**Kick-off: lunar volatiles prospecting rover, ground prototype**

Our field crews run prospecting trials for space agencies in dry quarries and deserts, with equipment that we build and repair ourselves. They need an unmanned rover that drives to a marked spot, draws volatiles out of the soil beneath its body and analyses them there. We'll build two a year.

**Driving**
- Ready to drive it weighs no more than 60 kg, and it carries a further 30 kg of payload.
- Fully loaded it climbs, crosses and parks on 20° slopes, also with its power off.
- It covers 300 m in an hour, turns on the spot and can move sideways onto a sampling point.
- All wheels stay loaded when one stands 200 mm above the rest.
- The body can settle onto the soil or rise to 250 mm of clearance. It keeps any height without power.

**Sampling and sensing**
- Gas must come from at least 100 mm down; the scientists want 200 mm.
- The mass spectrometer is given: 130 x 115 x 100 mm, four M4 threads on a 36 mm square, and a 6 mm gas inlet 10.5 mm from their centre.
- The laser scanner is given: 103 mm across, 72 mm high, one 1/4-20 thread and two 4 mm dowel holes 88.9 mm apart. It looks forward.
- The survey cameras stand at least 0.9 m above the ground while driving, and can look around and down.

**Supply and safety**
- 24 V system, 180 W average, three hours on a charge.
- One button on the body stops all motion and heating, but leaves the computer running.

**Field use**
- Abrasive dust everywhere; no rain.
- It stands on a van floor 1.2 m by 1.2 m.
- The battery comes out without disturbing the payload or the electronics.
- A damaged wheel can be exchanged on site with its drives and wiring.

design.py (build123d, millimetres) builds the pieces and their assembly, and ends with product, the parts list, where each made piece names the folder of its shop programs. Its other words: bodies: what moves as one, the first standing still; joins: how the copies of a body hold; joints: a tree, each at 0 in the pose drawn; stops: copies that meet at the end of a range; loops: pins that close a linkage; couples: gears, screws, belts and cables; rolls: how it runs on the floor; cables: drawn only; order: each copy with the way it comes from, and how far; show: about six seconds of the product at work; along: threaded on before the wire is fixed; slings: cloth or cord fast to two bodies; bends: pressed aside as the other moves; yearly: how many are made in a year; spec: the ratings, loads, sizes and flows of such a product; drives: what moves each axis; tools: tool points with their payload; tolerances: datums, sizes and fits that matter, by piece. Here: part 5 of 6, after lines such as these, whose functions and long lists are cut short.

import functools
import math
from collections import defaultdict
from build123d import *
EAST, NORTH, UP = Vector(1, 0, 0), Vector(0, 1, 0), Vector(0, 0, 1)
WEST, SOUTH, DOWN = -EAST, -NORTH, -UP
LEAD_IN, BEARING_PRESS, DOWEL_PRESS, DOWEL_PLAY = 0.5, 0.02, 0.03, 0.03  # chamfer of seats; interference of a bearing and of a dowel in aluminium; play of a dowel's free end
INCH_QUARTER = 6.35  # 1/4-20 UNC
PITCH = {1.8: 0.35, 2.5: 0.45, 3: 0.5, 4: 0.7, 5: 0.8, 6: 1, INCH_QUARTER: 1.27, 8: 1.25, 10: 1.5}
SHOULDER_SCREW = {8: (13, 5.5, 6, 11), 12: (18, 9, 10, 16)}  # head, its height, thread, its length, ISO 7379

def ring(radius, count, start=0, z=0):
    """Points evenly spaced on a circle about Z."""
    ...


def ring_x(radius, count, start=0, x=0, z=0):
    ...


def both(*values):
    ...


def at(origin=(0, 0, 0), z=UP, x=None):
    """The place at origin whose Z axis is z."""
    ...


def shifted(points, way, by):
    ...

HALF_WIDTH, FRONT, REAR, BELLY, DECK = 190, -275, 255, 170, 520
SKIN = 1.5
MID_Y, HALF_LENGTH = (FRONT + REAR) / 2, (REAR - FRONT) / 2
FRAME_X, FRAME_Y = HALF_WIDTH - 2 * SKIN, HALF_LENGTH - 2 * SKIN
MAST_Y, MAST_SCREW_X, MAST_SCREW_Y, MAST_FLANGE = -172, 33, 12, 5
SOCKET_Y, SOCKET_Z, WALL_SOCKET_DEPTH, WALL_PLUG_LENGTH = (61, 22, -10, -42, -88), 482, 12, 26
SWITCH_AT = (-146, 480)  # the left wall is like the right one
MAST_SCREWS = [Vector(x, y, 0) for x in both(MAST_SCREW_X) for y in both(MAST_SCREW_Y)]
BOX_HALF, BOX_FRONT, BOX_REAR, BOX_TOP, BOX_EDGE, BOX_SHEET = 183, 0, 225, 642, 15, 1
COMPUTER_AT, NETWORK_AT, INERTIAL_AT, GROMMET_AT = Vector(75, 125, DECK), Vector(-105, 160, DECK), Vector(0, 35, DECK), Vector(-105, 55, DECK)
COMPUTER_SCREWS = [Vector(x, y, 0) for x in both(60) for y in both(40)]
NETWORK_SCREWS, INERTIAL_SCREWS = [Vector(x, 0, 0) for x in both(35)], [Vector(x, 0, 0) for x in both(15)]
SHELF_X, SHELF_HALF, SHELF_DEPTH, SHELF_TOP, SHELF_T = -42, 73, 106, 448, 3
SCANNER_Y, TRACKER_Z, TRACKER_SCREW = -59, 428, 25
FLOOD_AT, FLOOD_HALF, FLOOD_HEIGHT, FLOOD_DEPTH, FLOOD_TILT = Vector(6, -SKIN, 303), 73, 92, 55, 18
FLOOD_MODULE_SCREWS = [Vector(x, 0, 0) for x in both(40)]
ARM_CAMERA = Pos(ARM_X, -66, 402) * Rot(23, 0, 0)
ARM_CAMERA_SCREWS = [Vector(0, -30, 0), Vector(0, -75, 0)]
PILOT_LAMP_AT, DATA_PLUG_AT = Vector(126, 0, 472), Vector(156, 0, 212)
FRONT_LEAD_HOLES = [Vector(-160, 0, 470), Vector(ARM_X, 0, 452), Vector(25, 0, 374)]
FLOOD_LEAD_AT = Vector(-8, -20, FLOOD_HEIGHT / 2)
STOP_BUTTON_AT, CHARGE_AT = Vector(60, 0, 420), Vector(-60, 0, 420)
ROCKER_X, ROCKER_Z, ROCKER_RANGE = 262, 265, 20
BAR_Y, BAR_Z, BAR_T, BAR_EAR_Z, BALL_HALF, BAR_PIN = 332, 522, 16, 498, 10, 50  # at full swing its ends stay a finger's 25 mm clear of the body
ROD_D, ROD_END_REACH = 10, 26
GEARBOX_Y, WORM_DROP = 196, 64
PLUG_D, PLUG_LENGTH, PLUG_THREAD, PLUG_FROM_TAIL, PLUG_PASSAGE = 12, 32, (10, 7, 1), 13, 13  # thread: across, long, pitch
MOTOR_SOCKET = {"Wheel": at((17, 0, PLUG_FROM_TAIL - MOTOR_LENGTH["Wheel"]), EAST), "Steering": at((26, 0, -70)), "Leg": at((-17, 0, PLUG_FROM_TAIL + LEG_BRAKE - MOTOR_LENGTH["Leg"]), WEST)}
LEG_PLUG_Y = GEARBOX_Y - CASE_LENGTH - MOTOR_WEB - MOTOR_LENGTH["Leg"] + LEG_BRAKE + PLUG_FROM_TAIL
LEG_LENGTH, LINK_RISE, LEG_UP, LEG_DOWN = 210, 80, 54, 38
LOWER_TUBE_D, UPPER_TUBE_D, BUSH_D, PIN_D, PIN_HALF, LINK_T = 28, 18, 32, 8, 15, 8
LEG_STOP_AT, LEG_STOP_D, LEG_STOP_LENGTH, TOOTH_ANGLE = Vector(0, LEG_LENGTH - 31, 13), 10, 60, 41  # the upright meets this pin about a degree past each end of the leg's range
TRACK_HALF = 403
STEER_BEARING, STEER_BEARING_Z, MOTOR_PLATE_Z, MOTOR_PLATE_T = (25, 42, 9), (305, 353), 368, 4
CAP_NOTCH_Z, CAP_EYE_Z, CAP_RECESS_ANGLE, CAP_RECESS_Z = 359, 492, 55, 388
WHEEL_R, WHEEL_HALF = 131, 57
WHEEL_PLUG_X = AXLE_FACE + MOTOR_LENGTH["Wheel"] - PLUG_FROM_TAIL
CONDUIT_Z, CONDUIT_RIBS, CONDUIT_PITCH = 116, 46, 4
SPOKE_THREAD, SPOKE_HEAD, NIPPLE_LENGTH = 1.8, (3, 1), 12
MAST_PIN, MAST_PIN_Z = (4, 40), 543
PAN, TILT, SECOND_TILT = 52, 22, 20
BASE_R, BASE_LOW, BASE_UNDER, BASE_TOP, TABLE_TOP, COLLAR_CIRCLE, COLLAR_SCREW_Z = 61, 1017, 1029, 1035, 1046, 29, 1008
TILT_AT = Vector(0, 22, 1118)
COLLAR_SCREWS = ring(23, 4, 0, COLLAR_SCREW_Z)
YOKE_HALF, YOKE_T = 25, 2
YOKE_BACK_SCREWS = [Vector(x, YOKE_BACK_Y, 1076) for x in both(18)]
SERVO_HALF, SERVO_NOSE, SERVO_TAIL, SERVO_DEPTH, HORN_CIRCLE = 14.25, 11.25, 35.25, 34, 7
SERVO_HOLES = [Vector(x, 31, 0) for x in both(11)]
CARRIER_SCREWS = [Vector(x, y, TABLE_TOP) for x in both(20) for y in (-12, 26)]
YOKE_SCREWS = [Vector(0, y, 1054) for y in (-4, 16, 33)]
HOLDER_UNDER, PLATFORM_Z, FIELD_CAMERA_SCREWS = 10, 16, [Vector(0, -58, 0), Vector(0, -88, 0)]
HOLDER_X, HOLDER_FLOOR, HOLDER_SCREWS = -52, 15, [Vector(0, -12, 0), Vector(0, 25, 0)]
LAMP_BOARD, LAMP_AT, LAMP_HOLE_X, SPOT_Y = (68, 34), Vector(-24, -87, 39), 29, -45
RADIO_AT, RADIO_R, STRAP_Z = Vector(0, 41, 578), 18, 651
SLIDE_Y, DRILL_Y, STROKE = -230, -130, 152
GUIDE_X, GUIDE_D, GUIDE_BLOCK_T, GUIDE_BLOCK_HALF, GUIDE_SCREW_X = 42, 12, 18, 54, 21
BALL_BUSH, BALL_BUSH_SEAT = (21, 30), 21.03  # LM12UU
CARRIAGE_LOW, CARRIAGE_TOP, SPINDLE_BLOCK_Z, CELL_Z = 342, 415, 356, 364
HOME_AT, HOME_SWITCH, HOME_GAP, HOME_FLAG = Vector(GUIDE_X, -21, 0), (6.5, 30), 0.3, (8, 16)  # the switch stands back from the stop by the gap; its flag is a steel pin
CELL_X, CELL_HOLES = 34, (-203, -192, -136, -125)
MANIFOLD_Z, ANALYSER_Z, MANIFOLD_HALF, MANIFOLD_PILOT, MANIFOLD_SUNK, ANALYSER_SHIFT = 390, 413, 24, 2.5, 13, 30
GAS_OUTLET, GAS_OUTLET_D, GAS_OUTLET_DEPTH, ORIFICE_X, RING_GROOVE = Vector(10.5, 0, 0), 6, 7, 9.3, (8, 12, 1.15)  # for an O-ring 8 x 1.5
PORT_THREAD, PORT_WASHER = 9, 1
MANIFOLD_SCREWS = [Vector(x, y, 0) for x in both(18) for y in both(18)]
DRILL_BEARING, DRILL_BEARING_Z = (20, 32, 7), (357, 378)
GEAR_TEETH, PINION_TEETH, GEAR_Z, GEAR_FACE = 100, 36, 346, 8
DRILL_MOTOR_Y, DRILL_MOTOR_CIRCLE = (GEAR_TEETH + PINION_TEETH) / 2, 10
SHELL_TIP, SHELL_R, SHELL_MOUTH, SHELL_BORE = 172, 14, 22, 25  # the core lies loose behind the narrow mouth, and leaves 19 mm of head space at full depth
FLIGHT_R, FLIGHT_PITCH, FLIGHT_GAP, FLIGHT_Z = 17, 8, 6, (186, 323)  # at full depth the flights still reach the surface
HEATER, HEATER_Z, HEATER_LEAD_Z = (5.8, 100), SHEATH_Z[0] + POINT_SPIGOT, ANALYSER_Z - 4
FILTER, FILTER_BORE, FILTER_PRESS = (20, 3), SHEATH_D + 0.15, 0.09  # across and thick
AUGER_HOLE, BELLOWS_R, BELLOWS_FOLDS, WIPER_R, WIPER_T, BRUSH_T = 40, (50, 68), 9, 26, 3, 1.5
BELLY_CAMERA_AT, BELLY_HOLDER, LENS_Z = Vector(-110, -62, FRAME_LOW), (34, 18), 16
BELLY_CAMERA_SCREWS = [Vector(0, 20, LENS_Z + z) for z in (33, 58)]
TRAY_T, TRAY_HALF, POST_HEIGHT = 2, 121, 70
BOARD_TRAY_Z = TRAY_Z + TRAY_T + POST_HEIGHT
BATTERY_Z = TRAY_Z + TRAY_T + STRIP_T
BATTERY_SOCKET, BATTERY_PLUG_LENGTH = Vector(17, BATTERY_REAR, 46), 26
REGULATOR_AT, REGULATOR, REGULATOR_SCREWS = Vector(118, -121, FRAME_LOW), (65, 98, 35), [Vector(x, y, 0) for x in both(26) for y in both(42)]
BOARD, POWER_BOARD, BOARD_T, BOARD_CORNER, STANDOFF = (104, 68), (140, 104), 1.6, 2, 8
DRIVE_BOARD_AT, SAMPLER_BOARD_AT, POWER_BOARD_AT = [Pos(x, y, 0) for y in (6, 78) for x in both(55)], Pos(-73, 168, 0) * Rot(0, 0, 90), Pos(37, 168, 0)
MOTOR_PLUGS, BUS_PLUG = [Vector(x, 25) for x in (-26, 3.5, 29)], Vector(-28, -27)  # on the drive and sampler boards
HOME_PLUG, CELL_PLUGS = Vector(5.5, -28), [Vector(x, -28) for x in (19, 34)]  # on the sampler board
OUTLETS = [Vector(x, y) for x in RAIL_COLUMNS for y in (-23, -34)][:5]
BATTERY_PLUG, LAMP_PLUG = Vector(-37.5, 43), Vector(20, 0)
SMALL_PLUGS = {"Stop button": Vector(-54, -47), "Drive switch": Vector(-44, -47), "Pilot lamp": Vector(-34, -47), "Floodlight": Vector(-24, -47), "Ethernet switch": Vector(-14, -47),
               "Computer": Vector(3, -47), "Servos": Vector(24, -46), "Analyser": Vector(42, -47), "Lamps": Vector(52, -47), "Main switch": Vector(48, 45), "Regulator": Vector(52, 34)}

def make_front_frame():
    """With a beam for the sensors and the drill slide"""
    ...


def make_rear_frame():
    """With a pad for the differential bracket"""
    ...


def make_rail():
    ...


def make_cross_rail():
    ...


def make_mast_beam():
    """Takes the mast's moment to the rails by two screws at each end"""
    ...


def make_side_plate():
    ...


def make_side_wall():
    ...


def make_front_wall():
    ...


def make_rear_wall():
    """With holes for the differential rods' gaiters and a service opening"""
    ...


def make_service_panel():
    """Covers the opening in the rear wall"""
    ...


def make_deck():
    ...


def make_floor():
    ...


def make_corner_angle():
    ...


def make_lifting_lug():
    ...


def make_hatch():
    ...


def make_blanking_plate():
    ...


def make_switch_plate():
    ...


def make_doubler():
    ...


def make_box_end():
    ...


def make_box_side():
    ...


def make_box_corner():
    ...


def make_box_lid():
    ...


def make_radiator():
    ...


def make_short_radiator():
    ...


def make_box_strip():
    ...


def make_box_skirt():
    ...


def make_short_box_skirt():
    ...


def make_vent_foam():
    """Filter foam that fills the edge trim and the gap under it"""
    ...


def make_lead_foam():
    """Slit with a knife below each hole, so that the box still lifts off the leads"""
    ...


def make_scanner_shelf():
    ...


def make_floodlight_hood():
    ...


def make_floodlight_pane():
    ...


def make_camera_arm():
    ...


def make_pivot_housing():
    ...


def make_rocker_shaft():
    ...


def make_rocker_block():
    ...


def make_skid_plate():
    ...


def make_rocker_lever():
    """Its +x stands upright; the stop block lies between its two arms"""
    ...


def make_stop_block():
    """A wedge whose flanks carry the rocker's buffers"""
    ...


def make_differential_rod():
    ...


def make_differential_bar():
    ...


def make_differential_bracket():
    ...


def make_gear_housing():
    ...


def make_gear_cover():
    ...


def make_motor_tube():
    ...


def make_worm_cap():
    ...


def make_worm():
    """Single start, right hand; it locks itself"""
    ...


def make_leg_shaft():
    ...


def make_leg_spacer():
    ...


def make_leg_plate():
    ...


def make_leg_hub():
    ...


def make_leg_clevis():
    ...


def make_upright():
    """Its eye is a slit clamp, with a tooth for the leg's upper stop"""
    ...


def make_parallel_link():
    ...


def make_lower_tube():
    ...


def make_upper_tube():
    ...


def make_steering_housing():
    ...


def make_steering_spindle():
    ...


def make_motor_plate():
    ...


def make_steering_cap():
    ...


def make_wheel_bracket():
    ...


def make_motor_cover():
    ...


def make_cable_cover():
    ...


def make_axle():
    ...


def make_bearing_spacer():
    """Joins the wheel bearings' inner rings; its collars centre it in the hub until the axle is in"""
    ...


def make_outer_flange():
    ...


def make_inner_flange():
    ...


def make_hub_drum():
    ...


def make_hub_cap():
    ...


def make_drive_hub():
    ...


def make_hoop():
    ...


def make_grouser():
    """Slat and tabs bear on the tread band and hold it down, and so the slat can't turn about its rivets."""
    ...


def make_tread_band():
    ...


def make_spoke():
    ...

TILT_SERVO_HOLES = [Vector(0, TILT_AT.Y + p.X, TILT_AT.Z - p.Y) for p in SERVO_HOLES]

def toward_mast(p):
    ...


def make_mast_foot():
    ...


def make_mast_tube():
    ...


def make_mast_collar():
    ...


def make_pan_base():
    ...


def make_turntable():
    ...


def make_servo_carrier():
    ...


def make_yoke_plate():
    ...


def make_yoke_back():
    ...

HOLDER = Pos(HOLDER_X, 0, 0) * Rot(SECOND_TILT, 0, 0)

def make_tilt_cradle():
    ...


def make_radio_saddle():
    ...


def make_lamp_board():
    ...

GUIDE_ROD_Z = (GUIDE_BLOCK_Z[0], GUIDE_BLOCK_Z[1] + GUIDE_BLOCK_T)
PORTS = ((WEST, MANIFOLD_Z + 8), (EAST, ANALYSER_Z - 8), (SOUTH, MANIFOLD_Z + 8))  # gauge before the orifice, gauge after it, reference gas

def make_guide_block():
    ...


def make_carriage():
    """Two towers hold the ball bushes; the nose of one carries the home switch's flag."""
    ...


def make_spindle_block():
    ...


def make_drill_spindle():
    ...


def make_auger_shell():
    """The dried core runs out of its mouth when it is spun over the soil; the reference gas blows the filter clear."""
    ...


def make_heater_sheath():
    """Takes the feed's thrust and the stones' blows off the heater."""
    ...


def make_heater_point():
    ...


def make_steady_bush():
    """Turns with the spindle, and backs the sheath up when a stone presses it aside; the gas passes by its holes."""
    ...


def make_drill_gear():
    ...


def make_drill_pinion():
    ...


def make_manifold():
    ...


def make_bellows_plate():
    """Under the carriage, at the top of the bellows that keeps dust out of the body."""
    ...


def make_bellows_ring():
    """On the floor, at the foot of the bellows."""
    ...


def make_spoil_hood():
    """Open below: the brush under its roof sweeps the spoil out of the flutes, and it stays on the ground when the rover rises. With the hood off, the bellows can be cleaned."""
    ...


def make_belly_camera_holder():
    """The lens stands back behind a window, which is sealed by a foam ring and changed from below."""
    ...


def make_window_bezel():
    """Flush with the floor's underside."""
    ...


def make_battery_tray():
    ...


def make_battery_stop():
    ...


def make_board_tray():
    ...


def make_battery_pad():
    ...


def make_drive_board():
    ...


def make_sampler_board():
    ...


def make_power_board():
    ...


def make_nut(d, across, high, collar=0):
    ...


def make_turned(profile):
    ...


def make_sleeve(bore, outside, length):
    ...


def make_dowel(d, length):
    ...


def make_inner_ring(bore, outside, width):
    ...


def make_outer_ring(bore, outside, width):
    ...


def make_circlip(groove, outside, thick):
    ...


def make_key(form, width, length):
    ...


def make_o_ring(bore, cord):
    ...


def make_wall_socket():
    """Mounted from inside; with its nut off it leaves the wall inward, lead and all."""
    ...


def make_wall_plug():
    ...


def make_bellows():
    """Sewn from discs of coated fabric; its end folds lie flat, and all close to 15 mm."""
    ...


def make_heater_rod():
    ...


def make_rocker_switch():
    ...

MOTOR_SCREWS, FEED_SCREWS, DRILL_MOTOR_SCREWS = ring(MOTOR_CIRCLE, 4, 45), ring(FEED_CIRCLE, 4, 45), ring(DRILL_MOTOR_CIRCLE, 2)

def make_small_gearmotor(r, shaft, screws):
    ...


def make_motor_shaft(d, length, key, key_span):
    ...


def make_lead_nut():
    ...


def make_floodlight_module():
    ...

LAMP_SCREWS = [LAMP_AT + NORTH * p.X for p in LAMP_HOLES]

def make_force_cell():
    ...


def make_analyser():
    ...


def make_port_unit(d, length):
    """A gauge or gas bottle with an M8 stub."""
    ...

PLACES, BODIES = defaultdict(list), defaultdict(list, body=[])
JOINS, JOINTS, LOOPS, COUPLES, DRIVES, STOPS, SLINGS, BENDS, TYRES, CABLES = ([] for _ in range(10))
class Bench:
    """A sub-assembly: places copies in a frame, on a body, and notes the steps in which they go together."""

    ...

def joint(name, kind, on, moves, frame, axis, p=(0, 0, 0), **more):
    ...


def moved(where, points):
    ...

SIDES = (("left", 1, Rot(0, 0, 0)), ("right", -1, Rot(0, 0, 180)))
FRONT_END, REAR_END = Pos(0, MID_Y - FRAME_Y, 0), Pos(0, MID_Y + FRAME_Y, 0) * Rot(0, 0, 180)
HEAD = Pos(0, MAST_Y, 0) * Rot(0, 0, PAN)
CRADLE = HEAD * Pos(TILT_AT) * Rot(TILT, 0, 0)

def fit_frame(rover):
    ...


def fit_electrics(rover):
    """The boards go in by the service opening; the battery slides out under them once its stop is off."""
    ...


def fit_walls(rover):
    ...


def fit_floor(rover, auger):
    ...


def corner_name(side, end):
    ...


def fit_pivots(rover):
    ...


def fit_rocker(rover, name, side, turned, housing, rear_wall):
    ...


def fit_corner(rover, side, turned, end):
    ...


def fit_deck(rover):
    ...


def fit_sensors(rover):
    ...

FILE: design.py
def fit_mast(rover):
    foot = rover.put("Mast foot", Pos(0, MAST_Y, 0), UP)
    rover.screws("Cap", 5, 16, [p + Vector(0, MAST_Y, DECK + MAST_FLANGE) for p in MAST_SCREWS], DOWN)
    rover.frame = HEAD
    tube = rover.put("Mast tube", come=UP, join=("glue", foot))
    rover.put("Mast pin", at((0, -MAST_PIN[1] / 2, MAST_PIN_Z), NORTH), SOUTH, 45, join=("press", foot, tube))  # it clocks the mast, and holds it without the glue
    radio = rover.aside("radio")
    saddle = radio.put("Radio saddle", Pos(0, 0, STRAP_Z))
    stick = radio.put("Radio with antenna", Pos(RADIO_AT), NORTH, join=("glue", saddle))  # adhesive tape; the strap carries it
    rover.mount(radio, NORTH, 20)
    rover.put("Radio strap", Pos(0, 0, STRAP_Z), UP, 380, join=("clamp", tube, stick))

    head = rover.aside("mast head")
    base = head.put("Pan base")
    yoke = head.aside("yoke", body="pan")
    yoke.put("Servo carrier")
    pan = yoke.unit(("Pan servo", "Pan servo horn"), at((0, 0, TABLE_TOP), DOWN, WEST), "body", DOWN)
    table = yoke.put("Turntable", come=DOWN)
    yoke.screws("Tapping", 2.9, 9.5, shifted(CARRIER_SCREWS, DOWN, 3), UP)
    inner, _ = yoke.bearing("6805", Pos(0, 0, BASE_TOP + 1), "body", None, DOWN, table)
    tilt = yoke.unit(("Tilt servo", "Tilt servo horn"), at(TILT_AT + EAST * SERVO_DEPTH / 2, EAST, SOUTH), "tilt", UP)
    PLACES["Tilt servo horn"][-1] = CRADLE * at(EAST * SERVO_DEPTH / 2, EAST, SOUTH)

    cradle = Bench("tilt cradle", CRADLE, "tilt")
    cradle.put("Tilt cradle")
    cradle.put("Light-field camera", come=SOUTH, travel=110)
    cradle.screws("Cap", 4, 12, shifted(FIELD_CAMERA_SCREWS, UP, PLATFORM_Z - 6), UP)
    cradle.many("Lamp spacer", [at(p, WEST) for p in LAMP_SCREWS], WEST)
    cradle.put("Lamp board", at(LAMP_AT + WEST * 3, WEST, NORTH), WEST)
    cradle.screws("Button", 3, 10, shifted(LAMP_SCREWS, WEST, 3 + BOARD_T), EAST)
    cradle.unit(("Spot lamp mount", "Spot lamp"), Pos(0, SPOT_Y, PLATFORM_Z + 48), come=UP)
    cradle.put("Navigation camera", HOLDER * Pos(0, 0, HOLDER_FLOOR), Plane(HOLDER).y_dir, 90)
    cradle.screws("Cap", 4, 12, moved(HOLDER, shifted(HOLDER_SCREWS, UP, HOLDER_UNDER)), Plane(HOLDER).z_dir)
    yoke.mount(cradle, UP)
    for side in (-1, 1):
        yoke.screws("Cap", 2.5, 6, moved(Pos(TILT_AT) * Rot(TILT, 0, 0), ring_x(HORN_CIRCLE, 4, 45, side * (YOKE_HALF - 3.1))), WEST * side, "tilt")
    for side in (-1, 1):
        yoke.put("Yoke plate", Pos(YOKE_HALF if side > 0 else -YOKE_HALF - YOKE_T, 0, 0), NORTH, 100)
        yoke.screws("Tapping", 2.9, 9.5, shifted(YOKE_SCREWS, EAST, side * (YOKE_HALF + YOKE_T)), WEST * side)
        yoke.screws("Cap", 2.5, 16, shifted(TILT_SERVO_HOLES, EAST, side * (YOKE_HALF + YOKE_T)), WEST * side)
    yoke.put("Yoke back", come=NORTH)
    yoke.screws("Tapping", 2.9, 9.5, shifted(YOKE_BACK_SCREWS, NORTH, YOKE_T), SOUTH)
    head.mount(yoke, UP)
    JOINS.append([inner, base, "press"])
    head.screws("Cap", 2.5, 12, ring(HORN_CIRCLE, 4, 45, BASE_UNDER + 6), UP)
    collar = head.put("Mast collar", come=DOWN, join=("glue", tube))
    head.screws("Cap", 4, 10, ring(COLLAR_CIRCLE, 4, 45, BASE_UNDER - 4), UP)
    rover.mount(head, UP)
    for p in COLLAR_SCREWS:
        rover.screws("Cap", 5, 8, [p], toward_mast(p))
    rover.frame = Location()
    joint("mast pan", "hinge", "body", "pan", HEAD, UP, (0, 0, BASE_TOP), range=[-170 - PAN, 170 - PAN])
    joint("mast tilt", "hinge", "pan", "tilt", CRADLE, EAST, range=[-30 - TILT - SECOND_TILT, 60 - TILT - SECOND_TILT])
    DRIVES.append({"joint": "mast pan", "by": pan, "rated": 1.5, "peak": 4, "speed": 30})
    DRIVES.append({"joint": "mast tilt", "by": tilt, "rated": 1.5, "peak": 4, "speed": 30})


def fit_rover():
    rover = Bench("rover", Location(), "body")
    auger = fit_frame(rover)
    housings = fit_pivots(rover)
    rear_wall = fit_walls(rover)
    fit_floor(rover, auger)
    for (name, side, turned), housing in zip(SIDES, housings):
        fit_rocker(rover, name, side, turned, housing, rear_wall)
    fit_electrics(rover)
    fit_deck(rover)
    for _, side, turned in SIDES:
        for end in (-1, 1):
            fit_corner(rover, side, turned, end)
    fit_sensors(rover)
    fit_mast(rover)
    return rover.steps


# ---------------------------------------------------------------- parts list

ALU, HARD_ALU, SHEET_ALU, PROFILE_ALU = "aluminium 6061-T6", "aluminium 7075-T6", "aluminium 5052-H32", "aluminium 6063-T6"
STEEL, STAINLESS = "alloy steel 42CrMo4", "stainless steel 304"
BARE, BLACK, BLUE_GREY = "aluminium", "black paint", "#6f8799 paint"
MADE = {
    (ALU, BARE): ("Front frame", "Rear frame", "Rail", "Cross rail", "Mast beam", "Side plate", "Pivot housing", "Rocker block", "Differential rod", "Differential bar", "Differential bracket", "Gear housing", "Gear cover",
                  "Motor tube", "Worm cap", "Leg plate", "Leg clevis", "Steering housing", "Motor plate", "Wheel bracket", "Outer flange", "Inner flange", "Hub cap", "Hoop", "Mast foot", "Mast collar",
                  "Turntable", "Guide block", "Carriage", "Spindle block", "Stop block", "Bearing spacer", "Grouser"),
    (ALU, "#4a4a4e anodised aluminium"): ("Upright", "Parallel link", "Hub drum"),
    (ALU, BLACK): ("Mast tube",),
    (ALU, "#18181a anodised aluminium"): ("Pan base",),
    (HARD_ALU, BARE): ("Rocker lever", "Leg hub", "Leg spacer", "Drill gear"),
    (HARD_ALU, "#8c8c88 anodised aluminium"): ("Axle",),
    (HARD_ALU, "#333336 anodised aluminium"): ("Lower tube", "Upper tube"),
    (SHEET_ALU, BARE): ("Deck", "Floor", "Lifting lug", "Hatch", "Doubler", "Skid plate", "Battery tray", "Battery stop", "Board tray", "Scanner shelf", "Bellows plate", "Bellows ring", "Blanking plate", "Switch plate"),
    (SHEET_ALU, BLUE_GREY): ("Side wall",),
    (SHEET_ALU, "#47555f paint"): ("Front wall", "Rear wall", "Service panel"),
    (SHEET_ALU, "#9a9cb0 paint"): ("Radiator", "Short radiator", "Yoke plate", "Yoke back"),
    (SHEET_ALU, "gold"): ("Box end", "Box side"),
    (SHEET_ALU, BLACK): ("Box lid", "Box strip", "Box skirt", "Short box skirt"),
    (PROFILE_ALU, BARE): ("Corner angle",),
    (PROFILE_ALU, BLACK): ("Box corner",),
    (STEEL, "steel"): ("Rocker shaft", "Worm", "Leg shaft", "Steering spindle", "Drive hub", "Drill pinion"),
    (STAINLESS, "stainless steel"): ("Spoke", "Drill spindle", "Auger shell", "Manifold", "Heater sheath", "Heater point"),
    ("phosphor bronze", "bronze"): ("Steady bush",),
    ("PA12", "#6f8092 plastic"): ("Steering cap", "Motor cover"),
    ("PA12", "white plastic"): ("Cable cover", "Tilt cradle", "Camera arm"),
    ("PA12", "black plastic"): ("Floodlight hood", "Servo carrier", "Radio saddle", "Belly camera holder", "Window bezel", "Spoil hood"),
    ("acrylic", "clear"): ("Floodlight pane",),
    ("PET", "clear brown"): ("Tread band",),
    ("foam", "black foam"): ("Battery pad", "Vent foam", "Lead foam"),
    ("FR4", "green"): ("Drive board", "Sampler board", "Power board"),
    ("FR4", "#3a1810 plastic"): ("Lamp board",),
}


def tapped(points, way, d, depth, **more):
    return [{"male": False, "d": d, "pitch": PITCH.get(d, 1.5), "from": list(Vector(p)), "to": list(Vector(p) + way * depth), **more} for p in points]


def stud(start, way, d, length, **more):
    return tapped([start], way, d, length, male=True, **more)


def buy(name, finish, grams, threads=(), material=None):
    return {"bought": name, "finish": finish, "grams": grams, **({"threads": list(threads)} if threads else {}), **({"material": material} if material else {})}


def two_parts(pieces, name, finishes, grams, threads=((), ())):
    return {piece: buy(name, *rest) for piece, *rest in zip(pieces, finishes, grams, threads)}


def gearmotor(use, name, grams=540):
    socket, (d, deep, pitch) = MOTOR_SOCKET[use], PLUG_THREAD
    threads = tapped(MOTOR_SCREWS, DOWN, 3, 8) + tapped([socket.position], -Plane(socket).z_dir, d, deep, pitch=pitch)
    return two_parts((f"{use} gearmotor", f"{use} gearmotor shaft"), name, ("black paint", "steel"), (grams, 40), (threads, ()))


def bearing(kind, name, grams=None):
    return {f"Bearing {kind} {side} ring": buy(name, "steel", grams * share, material="bearing steel 100Cr6") if grams else {"bought": name} for side, share in (("inner", 0.4), ("outer", 0.6))}


def shoulder_screw(d, length, grams):
    *_, thread, reach = SHOULDER_SCREW[d]
    return buy(f"shoulder screw ISO 7379 {d}x{length} M{thread}, 12.9, with thread lock", "steel", grams, stud((0, 0, -length), DOWN, thread, reach), STEEL)


def servo(use):
    horn = tapped(ring(HORN_CIRCLE, 4, 45, 2), DOWN, 2.5, 4.95) + tapped(ring(HORN_CIRCLE, 4, 45, -SERVO_DEPTH - 2), UP, 2.5, 4.95)
    return two_parts((f"{use} servo", f"{use} servo horn"), f"{use.lower()} bus servo 12 V, 4.1 N m, 353:1 gearbox, absolute encoder", ("black plastic", "aluminium"), (74, 8),
                     (tapped(SERVO_HOLES, DOWN, 2.5, SERVO_DEPTH), horn))


MORE = {"Spoke": {"flexible": True}, "Tread band": {"flexible": True}}

BOUGHT = {
    **gearmotor("Wheel", "geared DC motor 24 V 40 W, 38 mm gearhead 400:1, 15 N m, with encoder and spring brake 0.1 N m, 24 V 6 W", 590),
    **gearmotor("Steering", "geared DC motor 24 V 20 W, 38 mm gearhead 800:1, 15 N m, with absolute encoder on RS-485"),
    **gearmotor("Leg", "geared DC motor 24 V 40 W, 38 mm gearhead 80:1, 6 N m, with multi-turn absolute encoder on RS-485 and spring brake 0.1 N m, 24 V 6 W", 590),
    **two_parts(("Drill gearmotor", "Drill gearmotor shaft"), "geared brushed DC motor 24 V 20 W, 26 mm gearhead 53:1, 1.3 N m, with encoder and suppression capacitors", ("black paint", "steel"), (180, 8),
                (tapped(DRILL_MOTOR_SCREWS, DOWN, 3, 8), ())),
    **two_parts(("Feed gearmotor", "Lead screw", "Lead nut"), "lead screw drive Tr10x2 with geared DC motor 24 V 10 W, 33:1, with encoder", ("black paint", "steel", "bronze"), (240, 145, 45),
                (tapped(FEED_SCREWS, DOWN, 3, 8), (), ())),
    **servo("Pan"), **servo("Tilt"),
    **bearing("6004", "BEARING 6004"), **bearing("6804", "BEARING 6804"), **bearing("6805", "ball bearing 6805-2RS 25x37x7", 22),
    **bearing("6904", "ball bearing 6904-2RS 20x37x9", 37), **bearing("6905", "ball bearing 6905-2RS 25x42x9", 43),
    **bearing("6906", "ball bearing 6906-2RS 30x47x9", 48), **bearing("6809", "ball bearing 6809-2RS 45x58x7", 39),
    **two_parts(("Rod end", "Rod end ball"), "rod end M6 male, wide ball for 22 degrees", ("steel", "steel"), (16, 7), (stud((0, 0, 12), UP, 6, ROD_END_REACH + 1), ())),
    **{f"Circlip {d}": {**buy(f"circlip DIN 471 {d}", "blackened steel", grams, material="spring steel"), "flexible": True} for d, grams in ((20, 1.3), (25, 1.9))},
    "Snap ring 45": {**buy("snap ring SW 45 without lugs, 43.8x48.4x1.5", "blackened steel", 3.7, material="spring steel"), "flexible": True},
    "Worm wheel": buy("throated worm wheel, module 2, 46 teeth, CuSn12, for a single-start worm of 35.8, bored 20 H7, with two opposite keyways", "bronze", 560, material="phosphor bronze"),
    **{f"Key {size}": buy(f"parallel key DIN 6885 {form} {size}", "steel", grams, material="steel C45")
       for form, size, grams in (("A", "3x3x6", 0.4), ("B", "6x6x16", 4.5), ("A", "6x6x28", 7.5))},
    "Link pin": shoulder_screw(PIN_D, 2 * PIN_HALF, 19), "Bar pin": shoulder_screw(12, BAR_PIN, 70),
    "Scanner screw": buy("button head socket screw 1/4-20 UNC x 3/8, with thread lock", "zinc steel", 4, stud((0, 0, 0), DOWN, INCH_QUARTER, 9.5), STEEL),
    **{f"Dowel {size}": {"bought": f"ISO2338 {size}"} for size in ("3x8", "4x8", "4x10", "6x16")}, "Leg stop pin": {"bought": f"ISO2338 {LEG_STOP_D}x{LEG_STOP_LENGTH}"},
    "Home flag": {"bought": f"ISO2338 {HOME_FLAG[0]}x{HOME_FLAG[1]}"}, "Mast pin": buy("spring pin ISO 8752 4x40", "blackened steel", 2.5, material="spring steel"),
    **{piece: {"bought": f"ORING {bore}x1.5", "finish": "brown rubber", "material": "rubber FKM"} for piece, bore in (("O-ring", 8), ("Shell O-ring", 23))},
    "Thumb screw": buy("knurled thumb screw DIN 464 M4x8", "zinc steel", 8, stud((0, 0, 0), DOWN, 4, 8), "free-cutting steel 11SMnPb30"),
    "Sealing washer": buy("sealing washer DIN 7603 A 8x11.5x1", "copper", 0.5, material="copper"),
    "Lock nut M6": {"bought": "ISO7040 M6"}, "Thin nut M6": {"bought": "ISO4035 M6"}, "Clinch nut M4": {"bought": "CLINCH M4"}, "Standoff M3x8": {"bought": "STANDOFF M3x8"},
    "Rivet": {"bought": "RIVET 3x5.5", "finish": "aluminium"}, "Stop post": {"bought": "ISO2338 8x24"},
    "Rocker switch": {"bought": "SWITCH rocker", "finish": "red plastic"}, "Pilot lamp": {"bought": "LED 5", "finish": "red plastic"},
    "Wall socket": buy("panel socket M16 with leads, 12 poles, 5 A, keyed", "black plastic", 10, stud((0, 0, 0), UP, 16, 12)),
    "Wall plug": buy("cable plug M16, 12 poles, 5 A, keyed", "black plastic", 12, tapped([(0, 0, 5)], UP, 16, 7)),
    "Motor plug": buy("cable plug M10, 8 poles, 4 A, keyed", "black plastic", 7, stud((0, 0, 0), DOWN, PLUG_THREAD[0], PLUG_THREAD[1] - 0.6, pitch=PLUG_THREAD[2])),
    "Battery plug": buy("battery plug M20, 2 poles for 45 A and 2 for charging, keyed", "black plastic", 35, stud((0, 0, 0), DOWN, 20, 10)),
    "Conduit": buy("slit corrugated conduit, size 8.5, 184 long", "black plastic", 5, material="PA6"),
    "Gland nut": buy("lock nut M16x1.5", "brass", 3, tapped([(0, 0, 0)], UP, 16, 3)),
    "Stop button nut": buy("ring nut M22x1.5", "black plastic", 3, tapped([(0, 0, 0)], UP, 22, 5)),
    "Emergency stop button": buy("mushroom emergency stop button 22 mm, 2 NC, 24 V 3 A", "red plastic", 45, stud((0, 0, 0), DOWN, 22, 12)),
    "Charging socket": buy("panel socket M16, 4 poles, 30 V 10 A, keyed", "steel", 18, stud((0, 0, 0), DOWN, 16, 10)),
    "Data plug": buy("Ethernet panel socket M16 with its elbow plug, keyed", "black plastic", 30, stud((0, 0, 0), DOWN, 16, 9)),
    "Small grommet": buy("grommet for a 14 hole", "black rubber", 1, material="rubber EPDM"), "Deck grommet": buy("grommet for a 40 hole", "black rubber", 6, material="rubber EPDM"),
    "Spoke nipple": buy("spoke nipple M1.8x12", "steel", 1, tapped([(0, 0, -NIPPLE_LENGTH)], UP, SPOKE_THREAD, NIPPLE_LENGTH), "nickel silver"),
    "End washer": buy("fender washer 6.4x30x1.5", "#8a8a90 paint", 8, material=STAINLESS), "Rocker shim": buy("ground spacer ring 30x35x2", "steel", 4, material="spring steel"),
    "Rocker buffer": buy("polyurethane buffer pad 30x16x4, 95 Shore A", "black rubber", 2, material="TPU"), "Lead bush": buy("rubber cable bush 12 for a 16 hole", "black rubber", 2, material="rubber EPDM"),
    "Bellows": buy("sewn disc bellows 100x138, 15 to 170 long", "black fabric", 60, material="fabric"), "Felt ring": buy("felt ring 34x52x3", "grey felt", 1, material="felt"),
    "Brush ring": {**buy("flat ring brush 28x52x1.5, nylon bristles inward", "black plastic", 2, material="PA6"), "flexible": True},
    "Gas filter": buy("filter ring 20x3 for a 10 tube, sintered stainless fibre felt, 20 um", "steel", 1.5, material=STAINLESS),
    "Rod gaiter": buy("rubber gaiter for a 10 rod and a 42 hole, 70 to 150 long", "black rubber", 15, material="rubber EPDM"),
    "Camera window": buy("toughened sight glass 40x5", "clear", 15, material="glass"), "Window seal": buy("closed-cell foam ring 32x40x3", "black foam", 0.2, material="foam"),
    "Slide strip": buy("self-adhesive slide strip 20x200x3", "white plastic", 13, material="PA6"),
    "Home switch": buy("inductive proximity switch 6.5x30, flush, 2 mm on steel, 5 to 30 V, NPN", "steel", 6),
    "Edge trim": buy("clip-on edge trim for 1 mm sheet, 90 long", "black rubber", 2, material="rubber EPDM"),
    # Plain bushes are sold oversize for H7 seats, and are drawn as they sit
    "Knuckle bush": buy("flanged plain bush 28x32x16", "white plastic", 6, material="acetal (POM)"), "Bar bush": buy("flanged plain bush 12x14x12", "white plastic", 2, material="acetal (POM)"),
    "Link bush": buy("plain bush 8x10x8", "bronze", 2, material="sintered bronze"), "Guide bush": buy("plain bush 10x12x15", "bronze", 4, material="sintered bronze"),
    "Guide rod": buy("ground guide rod 12 h6 x 261", "steel", 231, material="hardened shaft steel"), "Ball bush": buy("linear ball bush LM12UU 12x21x30, sealed", "steel", 42, material="bearing steel 100Cr6"),
    "Hub seal": buy("lip seal 48x58x4", "black rubber", 6, material="rubber NBR"), "Spindle seal": buy("shaft seal 20x26x4, FKM", "brown rubber", 2, material="rubber FKM"),
    "Board post": buy("hexagon spacer M5x70, male and female", "aluminium", 10, stud((0, 0, 0), DOWN, 5, 10) + tapped([(0, 0, POST_HEIGHT)], DOWN, 5, 12)),
    "Lamp spacer": buy("spacer 3.2x6x3", "black plastic", 0.1, material="PA6"),
    "Battery": buy("lithium-ion battery 25.2 V 22 Ah, 550 Wh, with protection board, thermistor and 40 A fuse", "#22406e plastic", 3400, tapped([BATTERY_SOCKET], SOUTH, 20, 11)),
    "Supply regulator": buy("DC-DC converter for chassis, with heat sink, 9 to 36 V in, 24 V 6.3 A out", "#303236 paint", 225, tapped(REGULATOR_SCREWS, UP, 4, 9)),
    "Computer": buy("fanless computer 24 V 25 W with CAN, servo bus, digital in and out, USB and Ethernet", "#303236 paint", 650, tapped(COMPUTER_SCREWS, UP, 4, 9)),
    "Ethernet switch": buy("Ethernet switch, 8 ports with passive PoE, 24 V 3 W", "#2a4a7a paint", 150, tapped(NETWORK_SCREWS, UP, 4, 9)),
    "Inertial unit": buy("inertial measurement unit, USB 5 V 0.5 W", "orange paint", 50, tapped(INERTIAL_SCREWS, UP, 4, 9)),
    **two_parts(("Laser scanner", "Scanner window"), "laser scanner, 16 lines, 24 V 8 W", ("aluminium", "#0a1c30 plastic"), (780, 50), (tapped([(0, 0, 0)], UP, INCH_QUARTER, 7.2), ())),
    "Tracking camera": buy("stereo tracking camera, USB 5 V 1.5 W", "#2a2c30 paint", 55, tapped([(x, 0, 0) for x in both(TRACKER_SCREW)], SOUTH, 3, 6)),
    **two_parts(("Soil camera", "Soil camera lamps"), "multispectral camera with violet ring lamp, USB 5 V 4 W", ("aluminium", "#7a2cf0 plastic"), (260, 20), (tapped(ARM_CAMERA_SCREWS, UP, 4, 9), ())),
    "Floodlight module": buy("LED floodlight module with reflector and heat sink, 24 V 10 W", "chrome", 120, tapped(FLOOD_MODULE_SCREWS, SOUTH, 4, 9)),
    "Light-field camera": buy("light-field camera with lens, USB 5 V 4 W", "black paint", 280, tapped(shifted(FIELD_CAMERA_SCREWS, UP, PLATFORM_Z), UP, 4, 9) + tapped(LAMP_SCREWS, EAST, 3, 9)
                              + tapped([(0, SPOT_Y, PLATFORM_Z + 48)], DOWN, 6, 9)),
    "Navigation camera": buy("Ethernet camera with its two plugs, 24 V 3 W", "white paint", 160, tapped(HOLDER_SCREWS, UP, 4, 9)),
    **two_parts(("Spot lamp mount", "Spot lamp"), "LED spot lamp on a ball mount, 12 V 2 W", ("aluminium", "black paint"), (45, 30), (stud((0, 0, 0), DOWN, 6, 7), ())),
    "Belly camera": buy("light-field camera with lens, looking down, USB 5 V 4 W", "black paint", 170, tapped(BELLY_CAMERA_SCREWS, SOUTH, 4, 9)),
    "Radio with antenna": buy("outdoor radio 2.4 GHz with rod antenna, 24 V 6 W", "white plastic", 280),
    "Radio strap": {**buy("worm-drive band clamp 9 mm", "steel", 20, material=STAINLESS), "flexible": True},
    "Force cell": buy("beam load cell 300 N", "aluminium", 30),
    "Mass spectrometer": buy("ion trap mass spectrometer, m/z 10 to 150, 12 V 8 W", "gold", 700, tapped(MANIFOLD_SCREWS, UP, 4, 9)),
    # The heater fills only the lower 100 mm of its sheath, which stays cool in the spindle.
    "Heater rod": buy("steel-clad cartridge heater 5.8x100, 24 V 15 W, with PT1000 and thermal fuse", "steel", 17),
    "Pirani gauge": buy("Pirani gauge M8, 5 V 0.1 W", "steel", 25, stud((0, 0, 0), DOWN, 8, PORT_THREAD)),
    "Reference gas bottle": buy("reference gas bottle with valve, M8, 12 V 1 W", "steel", 45, stud((0, 0, 0), DOWN, 8, PORT_THREAD)),
}


# ---------------------------------------------------------------- harness; its ties and sleeves aren't drawn

RED_LEAD, BLUE_LEAD, BLACK_LEAD, WHITE_LEAD = "red rubber", "#1c6fe0 rubber", "black rubber", "white rubber"
BOARD_TOP = BOARD_TRAY_Z + STANDOFF + BOARD_T
WALL_Y = MID_Y - FRAME_Y


def lead(d, finish, *runs):
    """A cable. Each run is a body and the corners of its way on that body, rounded widely or within a fourth number; between runs it hangs free."""
    through = []
    for body, *corners in runs:
        points = [Vector(*list(p)[:3]) for p in corners]
        legs = [b - a for a, b in zip(points, points[1:])]
        room = [leg.length / (1 if i in (0, len(legs) - 1) else 2) for i, leg in enumerate(legs)]
        stations = [(points[0], legs[0])]
        for i in range(1, len(legs)):
            reach = min(room[i - 1], room[i], *list(corners[i])[3:])
            stations += [(points[i] - legs[i - 1].normalized() * reach, legs[i - 1]), (points[i] + legs[i].normalized() * reach, legs[i])]
        stations.append((points[-1], legs[-1]))
        kept = [s for s, before in zip(stations, [None] + stations) if not before or (s[0] - before[0]).length > 1]
        through += [[body, [round(v, 2) for v in p], [round(v, 4) for v in way.normalized()]] for p, way in kept]
    CABLES.append({"d": d, "finish": finish, "through": through})


def plug(board_at, p, high):
    """From a plug on a board straight up."""
    x, y, _ = (board_at * Pos(p)).position
    return [(x, y, BOARD_TOP), (x, y, high)]


def supply(name, high):
    return plug(POWER_BOARD_AT, SMALL_PLUGS[name], high)


def lay_corner(side, end):
    """Each lead parts at the wall and at its motor. Over the leg it hangs between like places at gearbox and knuckle, which keep their distance."""
    corner, name = corner_name(side, side * end), "left" if side > 0 else "right"
    board_at, rocker, knuckle = DRIVE_BOARD_AT[(side > 0) + 2 * (end > 0)], f"{name} rocker", f"{corner} knuckle"
    axis_y, wall = GEARBOX_Y + LEG_LENGTH, FRAME_X + SKIN
    way = lambda *points: [(side * x, end * y, *more) for x, y, *more in points]
    near = lambda *points: [(side * (TRACK_HALF + u), end * axis_y + v, *more) for u, v, *more in points]
    wheel_y, steering_y = SOCKET_Y[:2] if end > 0 else SOCKET_Y[:2:-1]
    leg_y = SOCKET_Y[2] + end * 2.55
    for d, p, y, high in zip((6, 5, 5), MOTOR_PLUGS, (wheel_y, steering_y, leg_y), (410, 395, 380)):
        lead(d, BLACK_LEAD, ("body", *plug(board_at, p, high), (side * 105, y, SOCKET_Z, 50), (side * (wall - WALL_SOCKET_DEPTH), y, SOCKET_Z)))
    outlet = lambda y: ("body", (side * (wall + WALL_PLUG_LENGTH), y, SOCKET_Z), (side * (wall + WALL_PLUG_LENGTH + 10), y, SOCKET_Z))
    tie_y, plug_top = GEARBOX_Y - 8, MOTOR_SOCKET["Wheel"].position.X + PLUG_LENGTH
    lead(8, BLACK_LEAD, outlet(wheel_y),
         (rocker, *way((298, 58, 312), (244, 118, 300), (244, 132, 396), (240, tie_y - 18, 412), (232, tie_y, 414))),
         (knuckle, *near((-118, -end * 8, 429), (-80, 0, 420), (-80, 0, CAP_EYE_Z), (0, 0, CAP_EYE_Z))),
         (f"{corner} fork", *near((WHEEL_PLUG_X, 0, WHEEL_R + CONDUIT_Z + CONDUIT_RIBS * CONDUIT_PITCH + 4), (WHEEL_PLUG_X, 0, WHEEL_R + plug_top))))
    socket = MOTOR_SOCKET["Steering"].position
    lead(6, BLACK_LEAD, outlet(steering_y),
         (rocker, *way((282, 52, 320), (234, 108, 306), (234, 124, 402), (230, tie_y - 20, 419), (221, tie_y, 421))),
         (knuckle, *near((-124, -18, 430), (-100, -18, 430), (-24, -50, 420), (24, -50, 376), (60, -40, 330), (66, 0, 328), (socket.X, 0, 367), (socket.X, 0, MOTOR_PLATE_Z + MOTOR_PLATE_T - socket.Z - PLUG_LENGTH))))
    lead(5, BLACK_LEAD, outlet(leg_y), (rocker, *way((ROCKER_X + 22, LEG_PLUG_Y, ROCKER_Z + plug_top + 26), (ROCKER_X, LEG_PLUG_Y, ROCKER_Z + plug_top + 18), (ROCKER_X, LEG_PLUG_Y, ROCKER_Z + plug_top))))

def lay_supply():
    x, y, z = BATTERY_SOCKET + Vector(0, BATTERY_PLUG_LENGTH, BATTERY_Z)
    lead(9, RED_LEAD, ("body", (x, y, z), (x, y + 29, z), (x, y + 29, 350), *plug(POWER_BOARD_AT, BATTERY_PLUG, 380)[::-1]))
    lead(4, RED_LEAD, ("body", (-CHARGE_AT.X, 237.5, CHARGE_AT.Z), (-CHARGE_AT.X, 212, CHARGE_AT.Z), (-CHARGE_AT.X, 236, 340), (x + 20, 236, z - 4), (x + 4, y, z - 4)))
    for board_at, outlet, high in zip((*DRIVE_BOARD_AT[::2], *DRIVE_BOARD_AT[1::2], SAMPLER_BOARD_AT), OUTLETS, (320, 328, 336, 320, 344)):
        lead(6, RED_LEAD, ("body", *plug(POWER_BOARD_AT, outlet, high), *plug(board_at, BUS_PLUG, high)[::-1]))
    x, y, z = REGULATOR_AT + Vector(0, REGULATOR[1] / 2 - 12, REGULATOR[2])
    lead(6, RED_LEAD, ("body", *supply("Regulator", 312), (x, 140, 312), (x, y, 312), (x, y, z)))
    lead(4, BLACK_LEAD, ("body", *supply("Stop button", STOP_BUTTON_AT.Z), (-STOP_BUTTON_AT.X, 160, STOP_BUTTON_AT.Z), (-STOP_BUTTON_AT.X, 211.5, STOP_BUTTON_AT.Z)))
    for side, name in ((-1, "Main switch"), (1, "Drive switch")):
        lead(4, BLACK_LEAD, ("body", *supply(name, 352), (side * 112, 80, 352), (side * 112, *SWITCH_AT), (side * (FRAME_X + SKIN - 17.1), *SWITCH_AT)))
    lead(2, RED_LEAD, ("body", *supply("Pilot lamp", 358), (118, 70, 358), (PILOT_LAMP_AT.X, -200, PILOT_LAMP_AT.Z), (PILOT_LAMP_AT.X, WALL_Y + 5, PILOT_LAMP_AT.Z)))
    (x, _, z), hood = FRONT_LEAD_HOLES[2], FLOOD_AT + FLOOD_LEAD_AT + NORTH * WALL_Y
    lead(3, RED_LEAD, ("body", *supply("Floodlight", 343), (100, -40, 343), (100, WALL_Y + 10, z), (x, WALL_Y + 10, z, 9), (x, hood.Y, z, 12), (hood.X, hood.Y, z, 14), hood + DOWN * 15))


def lay_sampler():
    """The leads to the carriage are tied below the middle of its stroke, so that they are at their longest while it is up."""
    drill_plug, feed_plug, heater_plug = MOTOR_PLUGS
    motor_y, middle = DRILL_Y + DRILL_MOTOR_Y, DRILL_Y + ANALYSER_SHIFT
    hang = lambda x: [(x, 60, 345), (x, 60, 372)]
    enter = lambda x: [(x, -42, 455), (x, -84, 455)]
    lead(5, BLACK_LEAD, ("body", *plug(SAMPLER_BOARD_AT, drill_plug, 345), *hang(-48)), ("carriage", (-48, -42, 455), (-48, motor_y, 434), (-13, motor_y, 434)))
    lead(5, BLACK_LEAD, ("body", *plug(SAMPLER_BOARD_AT, feed_plug, 368), (-84, 60, 368), (-84, SLIDE_Y, 479), (-15, SLIDE_Y, 479)))
    home = HOME_AT + Vector(0, SLIDE_Y, CARRIAGE_TOP + HOME_GAP + HOME_SWITCH[1])
    lead(3, BLACK_LEAD, ("body", *plug(SAMPLER_BOARD_AT, HOME_PLUG, 362), (84, 60, 362), (84, SLIDE_Y, 470), home + UP * 25, home))
    lead(3, WHITE_LEAD, ("body", *plug(SAMPLER_BOARD_AT, heater_plug, 338), *hang(-22)),
         ("carriage", *enter(-22), (-22, -86, HEATER_LEAD_Z), (0, -94, HEATER_LEAD_Z, 11), (0, DRILL_Y + 1.5, HEATER_LEAD_Z)))
    for x, p in zip(both(CELL_X), CELL_PLUGS):
        lead(3, BLACK_LEAD, ("body", *plug(SAMPLER_BOARD_AT, p, 330), *hang(x)), ("carriage", *enter(x), (x, -90, CELL_Z + 6), (x, CELL_HOLES[3] + 6, CELL_Z + 6)))
    for (out, z), length in zip(PORTS, (30, 30, 46)):
        start = Vector(0, DRILL_Y, z) + out * (MANIFOLD_HALF + PORT_WASHER + length)
        under = Vector(out.X * 44 or 36, DRILL_Y + out.Y * 14, ANALYSER_Z + 58)
        lead(2, BLACK_LEAD, ("carriage", start, start + out * 8, start + out * 8 + UP * 25 + EAST * abs(out.Y) * 36, under + DOWN * 20, under))
    lead(4, RED_LEAD, ("body", *supply("Analyser", 345), *hang(20)), ("carriage", (20, middle + 65, ANALYSER_Z + 68), (20, middle + 50, ANALYSER_Z + 68)))
    x, _, z = DATA_PLUG_AT
    lead(4, BLUE_LEAD, ("body", (x, WALL_Y + 7.5, z), (x, -215, z), (x, middle, 340), (x, middle, 390)), ("carriage", (80, middle, ANALYSER_Z + 68), (65, middle, ANALYSER_Z + 68)))


def lay_deck():
    rise = [GROMMET_AT + p for p in ring(10, 6)]
    up = lambda i, low, high: [(rise[i].X, rise[i].Y, low), (rise[i].X, rise[i].Y, high, high - DECK - 4)]
    computer = lambda y, z: [(-45, y, z), (COMPUTER_AT.X - 75, y, z)]
    network_front = NETWORK_AT.Y - 38
    lead(5, RED_LEAD, ("body", *supply("Computer", 400), *up(0, 440, 566), *computer(112, 566)))
    lead(3, RED_LEAD, ("body", *supply("Ethernet switch", 408), *up(2, 446, 540), (rise[2].X, network_front, 540)))
    lead(4, BLACK_LEAD, ("body", BELLY_CAMERA_AT + UP * (LENS_Z + 76), BELLY_CAMERA_AT + UP * 220, *up(3, 430, 560), *computer(102, 560)))
    (tracker_x, _, tracker_z), (soil_x, _, soil_z), _ = FRONT_LEAD_HOLES
    tracker_y = WALL_Y - SKIN - SHELF_DEPTH - 6
    lead(4, BLUE_LEAD, ("body", (SHELF_X - 54, tracker_y, TRACKER_Z), (-128, tracker_y, TRACKER_Z), (tracker_x, WALL_Y - 28, tracker_z, 22), (tracker_x, WALL_Y + 40, tracker_z, 30), (-96, -170, 445),
                        *up(4, 445, 552), *computer(92, 552)))
    lead(4, BLACK_LEAD, ("body", *moved(FRONT_END * ARM_CAMERA, [(-10, 16, 38), (-10, 32, 38)]), (soil_x, WALL_Y - 20, soil_z, 14), (soil_x, WALL_Y + 50, soil_z), (90, -20, 455), *up(5, 455, 546), *computer(82, 546)))
    lead(3, BLACK_LEAD, ("body", INERTIAL_AT + Vector(22, 0, 11), INERTIAL_AT + Vector(45, 0, 11), (45, COMPUTER_AT.Y - 55, DECK + 11)))
    lead(5, BLUE_LEAD, ("body", NETWORK_AT + Vector(48, 0, 14), (COMPUTER_AT.X - 75, NETWORK_AT.Y, DECK + 14)))

    slot = lambda x, z: [(x, BOX_FRONT + 24, z, 18), (x, BOX_FRONT - 45, z, 38)]
    network = lambda x: [(x, network_front, 532), (x, 92, 532)]
    lead(5, BLACK_LEAD, ("body", *network(-84), *slot(-55, 536), (-62, -170, 526), (-170, -240, 526), (-182, -296, 522), (-150, -295, SHELF_TOP + 10), (-102.4, -311.4, SHELF_TOP + 10)))
    radio = moved(HEAD, [RADIO_AT])[0]
    lead(5, WHITE_LEAD, ("body", *network(-76), *slot(-49, 534), (radio.X, -95, 527), (radio.X, radio.Y, 527, 19), (radio.X, radio.Y, RADIO_AT.Z - 32)))
    x, _, z = DATA_PLUG_AT
    lead(3, BLACK_LEAD, ("body", *network(-68), *slot(-42, 533), (114, -110, 523), (114, FRONT - 4, 523, 12), (114, FRONT - 4, 350), (x, WALL_Y - 14.5, z + 85), (x, WALL_Y - 14.5, z + 50)))

    mast = lambda v, z: moved(HEAD, [(24, v, z), (24, v, STRAP_Z + 20), (46, v, STRAP_Z + 16)])  # the last tie; above it the leads bow out behind the mast, slack for the pan
    head = lambda *points: moved(HEAD, points)
    under = lambda v: head((88, v + 6, 960), (66, v + 10, 974), (46, v + 46, 996))
    camera = lambda *points: moved(CRADLE * HOLDER * Pos(0, 0, HOLDER_FLOOR), points)
    lead(5, BLUE_LEAD, ("body", (COMPUTER_AT.X - 75, 76, 536), (-34, 76, 536), *slot(-34, 536), *mast(13, 536)),
         ("pan", *under(13), *head((6, 72, 1015), (2, 76, 1055), (0, 94, 1072))), ("tilt", *moved(CRADLE, [(0, 22, 40), (0, -25.5, 40)])))
    for v, (x, z), slot_x, network_x in ((6, (-9, 20), -45, -92), (0, (9, 31), -39, -100)):
        lead(3, BLACK_LEAD, ("body", *network(network_x), *slot(slot_x, 542), *mast(v, 542)), ("pan", *under(v), *head((v + 14, 72, 1015), (v - 4, 86, 1050), (v - 14, 96, 1066))), ("tilt", *camera((x, 100, z), (x, 96, z))))
    lead(4, RED_LEAD, ("body", *supply("Servos", 416), *up(1, 452, 572), (-28, 60, 572), *slot(-28, 541), *mast(-7, 541)), ("pan", *under(-7), *head((26, 66, 1015), (0, 72, 1030), (0, 72, 1064), (0, SERVO_TAIL, 1064))))
    lead(3.6, RED_LEAD, ("pan", *head((1.5, SERVO_TAIL, 1065.5), (1.5, 62, 1065.5), (0, 62, 1089), (0, TILT_AT.Y + SERVO_HALF, 1089))))
    lamp = LAMP_AT + Vector(-3 - BOARD_T, LAMP_PLUG.X, 0)
    lead(2.5, RED_LEAD, ("body", *supply("Lamps", 424), (*list(GROMMET_AT)[:2], 458), (*list(GROMMET_AT)[:2], 580), (-27, 66, 580), *slot(-27, 535), *mast(-13, 535)),
         ("pan", *under(-13), *head((32, 62, 1015), (24, 72, 1070), (22, 92, 1090))), ("tilt", *moved(CRADLE, [(14, 10, 70), (6, -30, 72), (-38, -70, 72), (-44, lamp.Y, lamp.Z), lamp])))
    lead(2, BLACK_LEAD, ("tilt", *moved(CRADLE, [lamp + UP * 2, lamp + Vector(-12, 0, 2), (-36, -80, 100), (0, SPOT_Y - 40, 96), (0, SPOT_Y - 40, PLATFORM_Z + 92.5)])))


def lay_cables():
    for side in (1, -1):
        for end in (-1, 1):
            lay_corner(side, end)
    lay_supply()
    lay_sampler()
    lay_deck()


ORDER = fit_rover()
lay_cables()


def copies(name, piece):
    return [place * piece for place in PLACES[name]]


if __name__ == "__main__":
    assembly = Compound(children=[
        *copies("Front frame", make_front_frame()),  # Front frame
        *copies("Rail", make_rail()),  # Rail
        *copies("Guide block", make_guide_block()),  # Guide block
        *copies("Carriage", make_carriage()),  # Carriage
        *copies("Spindle block", make_spindle_block()),  # Spindle block
        *copies("Drill spindle", make_drill_spindle()),  # Drill spindle
        *copies("Manifold", make_manifold()),  # Manifold
        *copies("Drill gear", make_drill_gear()),  # Drill gear
        *copies("Drill pinion", make_drill_pinion()),  # Drill pinion
        *copies("Auger shell", make_auger_shell()),  # Auger shell
        *copies("Bellows plate", make_bellows_plate()),  # Bellows plate
        *copies("Bellows ring", make_bellows_ring()),  # Bellows ring
        *copies("Spoil hood", make_spoil_hood()),  # Spoil hood
        *copies("Heater sheath", make_heater_sheath()),  # Heater sheath
        *copies("Heater point", make_heater_point()),  # Heater point
        *copies("Steady bush", make_steady_bush()),  # Steady bush
        *copies("Rear frame", make_rear_frame()),  # Rear frame
        *copies("Side plate", make_side_plate()),  # Side plate
        *copies("Cross rail", make_cross_rail()),  # Cross rail
        *copies("Mast beam", make_mast_beam()),  # Mast beam
        *copies("Pivot housing", make_pivot_housing()),  # Pivot housing
        *copies("Side wall", make_side_wall()),  # Side wall
        *copies("Blanking plate", make_blanking_plate()),  # Blanking plate
        *copies("Switch plate", make_switch_plate()),  # Switch plate
        *copies("Front wall", make_front_wall()),  # Front wall
        *copies("Floodlight hood", make_floodlight_hood()),  # Floodlight hood
        *copies("Floodlight pane", make_floodlight_pane()),  # Floodlight pane
        *copies("Rear wall", make_rear_wall()),  # Rear wall
        *copies("Corner angle", make_corner_angle()),  # Corner angle
        *copies("Lifting lug", make_lifting_lug()),  # Lifting lug
        *copies("Floor", make_floor()),  # Floor
        *copies("Belly camera holder", make_belly_camera_holder()),  # Belly camera holder
        *copies("Window bezel", make_window_bezel()),  # Window bezel
        *copies("Rocker block", make_rocker_block()),  # Rocker block
        *copies("Rocker shaft", make_rocker_shaft()),  # Rocker shaft
        *copies("Gear housing", make_gear_housing()),  # Gear housing
        *copies("Leg shaft", make_leg_shaft()),  # Leg shaft
        *copies("Gear cover", make_gear_cover()),  # Gear cover
        *copies("Worm", make_worm()),  # Worm
        *copies("Worm cap", make_worm_cap()),  # Worm cap
        *copies("Motor tube", make_motor_tube()),  # Motor tube
        *copies("Leg spacer", make_leg_spacer()),  # Leg spacer
        *copies("Leg plate", make_leg_plate()),  # Leg plate
        *copies("Leg hub", make_leg_hub()),  # Leg hub
        *copies("Leg clevis", make_leg_clevis()),  # Leg clevis
        *copies("Parallel link", make_parallel_link()),  # Parallel link
        *copies("Skid plate", make_skid_plate()),  # Skid plate
        *copies("Rocker lever", make_rocker_lever()),  # Rocker lever
        *copies("Stop block", make_stop_block()),  # Stop block
        *copies("Differential rod", make_differential_rod()),  # Differential rod
        *copies("Battery tray", make_battery_tray()),  # Battery tray
        *copies("Battery stop", make_battery_stop()),  # Battery stop
        *copies("Battery pad", make_battery_pad()),  # Battery pad
        *copies("Board tray", make_board_tray()),  # Board tray
        *copies("Drive board", make_drive_board()),  # Drive board
        *copies("Sampler board", make_sampler_board()),  # Sampler board
        *copies("Power board", make_power_board()),  # Power board
        *copies("Service panel", make_service_panel()),  # Service panel
        *copies("Deck", make_deck()),  # Deck
        *copies("Hatch", make_hatch()),  # Hatch
        *copies("Box lid", make_box_lid()),  # Box lid
        *copies("Box end", make_box_end()),  # Box end
        *copies("Box side", make_box_side()),  # Box side
        *copies("Radiator", make_radiator()),  # Radiator
        *copies("Short radiator", make_short_radiator()),  # Short radiator
        *copies("Box strip", make_box_strip()),  # Box strip
        *copies("Box skirt", make_box_skirt()),  # Box skirt
        *copies("Short box skirt", make_short_box_skirt()),  # Short box skirt
        *copies("Vent foam", make_vent_foam()),  # Vent foam
        *copies("Lead foam", make_lead_foam()),  # Lead foam
        *copies("Box corner", make_box_corner()),  # Box corner
        *copies("Differential bracket", make_differential_bracket()),  # Differential bracket
        *copies("Differential bar", make_differential_bar()),  # Differential bar
        *copies("Steering housing", make_steering_housing()),  # Steering housing
        *copies("Lower tube", make_lower_tube()),  # Lower tube
        *copies("Upper tube", make_upper_tube()),  # Upper tube
        *copies("Steering spindle", make_steering_spindle()),  # Steering spindle
        *copies("Motor plate", make_motor_plate()),  # Motor plate
        *copies("Steering cap", make_steering_cap()),  # Steering cap
        *copies("Wheel bracket", make_wheel_bracket()),  # Wheel bracket
        *copies("Axle", make_axle()),  # Axle
        *copies("Motor cover", make_motor_cover()),  # Motor cover
        *copies("Cable cover", make_cable_cover()),  # Cable cover
        *copies("Outer flange", make_outer_flange()),  # Outer flange
        *copies("Hub drum", make_hub_drum()),  # Hub drum
        *copies("Inner flange", make_inner_flange()),  # Inner flange
        *copies("Bearing spacer", make_bearing_spacer()),  # Bearing spacer
        *copies("Spoke", make_spoke()),  # Spoke
        *copies("Hoop", make_hoop()),  # Hoop
        *copies("Tread band", make_tread_band()),  # Tread band
        *copies("Grouser", make_grouser()),  # Grouser
        *copies("Hub cap", make_hub_cap()),  # Hub cap
        *copies("Drive hub", make_drive_hub()),  # Drive hub
        *copies("Upright", make_upright()),  # Upright
        *copies("Doubler", make_doubler()),  # Doubler
        *copies("Scanner shelf", make_scanner_shelf()),  # Scanner shelf
        *copies("Camera arm", make_camera_arm()),  # Camera arm
        *copies("Mast foot", make_mast_foot()),  # Mast foot
        *copies("Mast tube", make_mast_tube()),  # Mast tube
        *copies("Radio saddle", make_radio_saddle()),  # Radio saddle
        *copies("Pan base", make_pan_base()),  # Pan base
        *copies("Servo carrier", make_servo_carrier()),  # Servo carrier
        *copies("Turntable", make_turntable()),  # Turntable
        *copies("Tilt cradle", make_tilt_cradle()),  # Tilt cradle
        *copies("Lamp board", make_lamp_board()),  # Lamp board
        *copies("Yoke plate", make_yoke_plate()),  # Yoke plate
        *copies("Yoke back", make_yoke_back()),  # Yoke back
        *copies("Mast collar", make_mast_collar()),  # Mast collar
        *copies("Guide bush", make_sleeve(10.06, 12, 15)),  # Guide bush
        *copies("Ball bush", make_sleeve(GUIDE_D + 0.03, *BALL_BUSH)),  # Ball bush
        *copies("Guide rod", make_turned([(0, 0), (GUIDE_D / 2, 0, LEAD_IN), (GUIDE_D / 2, GUIDE_ROD_Z[1] - GUIDE_ROD_Z[0], LEAD_IN), (0, GUIDE_ROD_Z[1] - GUIDE_ROD_Z[0])])),  # Guide rod
        *copies("Lead nut", make_lead_nut()),  # Lead nut
        *copies("Force cell", make_force_cell()),  # Force cell
        *copies("Bearing 6804 inner ring", make_inner_ring(*DRILL_BEARING)),  # Bearing 6804 inner ring
        *copies("Bearing 6804 outer ring", make_outer_ring(*DRILL_BEARING)),  # Bearing 6804 outer ring
        *copies("Circlip 20", make_circlip(19, 23.6, 1.2)),  # Circlip 20
        *copies("Drill gearmotor", make_small_gearmotor(13, 6, DRILL_MOTOR_SCREWS)),  # Drill gearmotor
        *copies("Drill gearmotor shaft", make_motor_shaft(6, CELL_Z - GEAR_Z, 2, (10.5, 17))),  # Drill gearmotor shaft
        *copies("Spindle seal", make_turned([(9.75, 0), (13.15, 0, 0.4), (13.15, 4), (9.75, 4, 0.4)])),  # Spindle seal
        *copies("Heater rod", make_heater_rod()),  # Heater rod
        *copies("Gas filter", make_sleeve(FILTER_BORE, *FILTER)),  # Gas filter
        *copies("Sealing washer", make_sleeve(8.2, 11.5, PORT_WASHER)),  # Sealing washer
        *copies("Pirani gauge", make_port_unit(14, 30)),  # Pirani gauge
        *copies("Reference gas bottle", make_port_unit(18, 46)),  # Reference gas bottle
        *copies("O-ring", make_o_ring(RING_GROOVE[0], 1.5)),  # O-ring
        *copies("Mass spectrometer", make_analyser()),  # Mass spectrometer
        *copies("Key 3x3x6", make_key("A", 3, 6)),  # Key 3x3x6
        *copies("Shell O-ring", make_o_ring(23, 1.5)),  # Shell O-ring
        *copies("Felt ring", make_sleeve(2 * FLIGHT_R, 2 * WIPER_R, WIPER_T)),  # Felt ring
        *copies("Brush ring", make_sleeve(2 * SHELL_R, 2 * WIPER_R, BRUSH_T)),  # Brush ring
        *copies("Bellows", make_bellows()),  # Bellows
        *copies("Home switch", make_turned([(0, 0), (HOME_SWITCH[0] / 2, 0, 0.3), (HOME_SWITCH[0] / 2, HOME_SWITCH[1]), (0, HOME_SWITCH[1])])),  # Home switch
        *copies("Home flag", make_dowel(*HOME_FLAG)),  # Home flag
        *copies("Feed gearmotor", make_small_gearmotor(16, 10, FEED_SCREWS)),  # Feed gearmotor
        *copies("Lead screw", make_motor_shaft(9.96, GUIDE_ROD_Z[1] - GUIDE_ROD_Z[0] - 3, 0, None)),  # Lead screw
        *copies("Wall socket", make_wall_socket()),  # Wall socket
        *copies("Wall plug", make_wall_plug()),  # Wall plug
        *copies("Gland nut", make_nut(16, 19, 3)),  # Gland nut
        *copies("Rocker switch", make_rocker_switch()),  # Rocker switch
        *copies("Floodlight module", make_floodlight_module()),  # Floodlight module
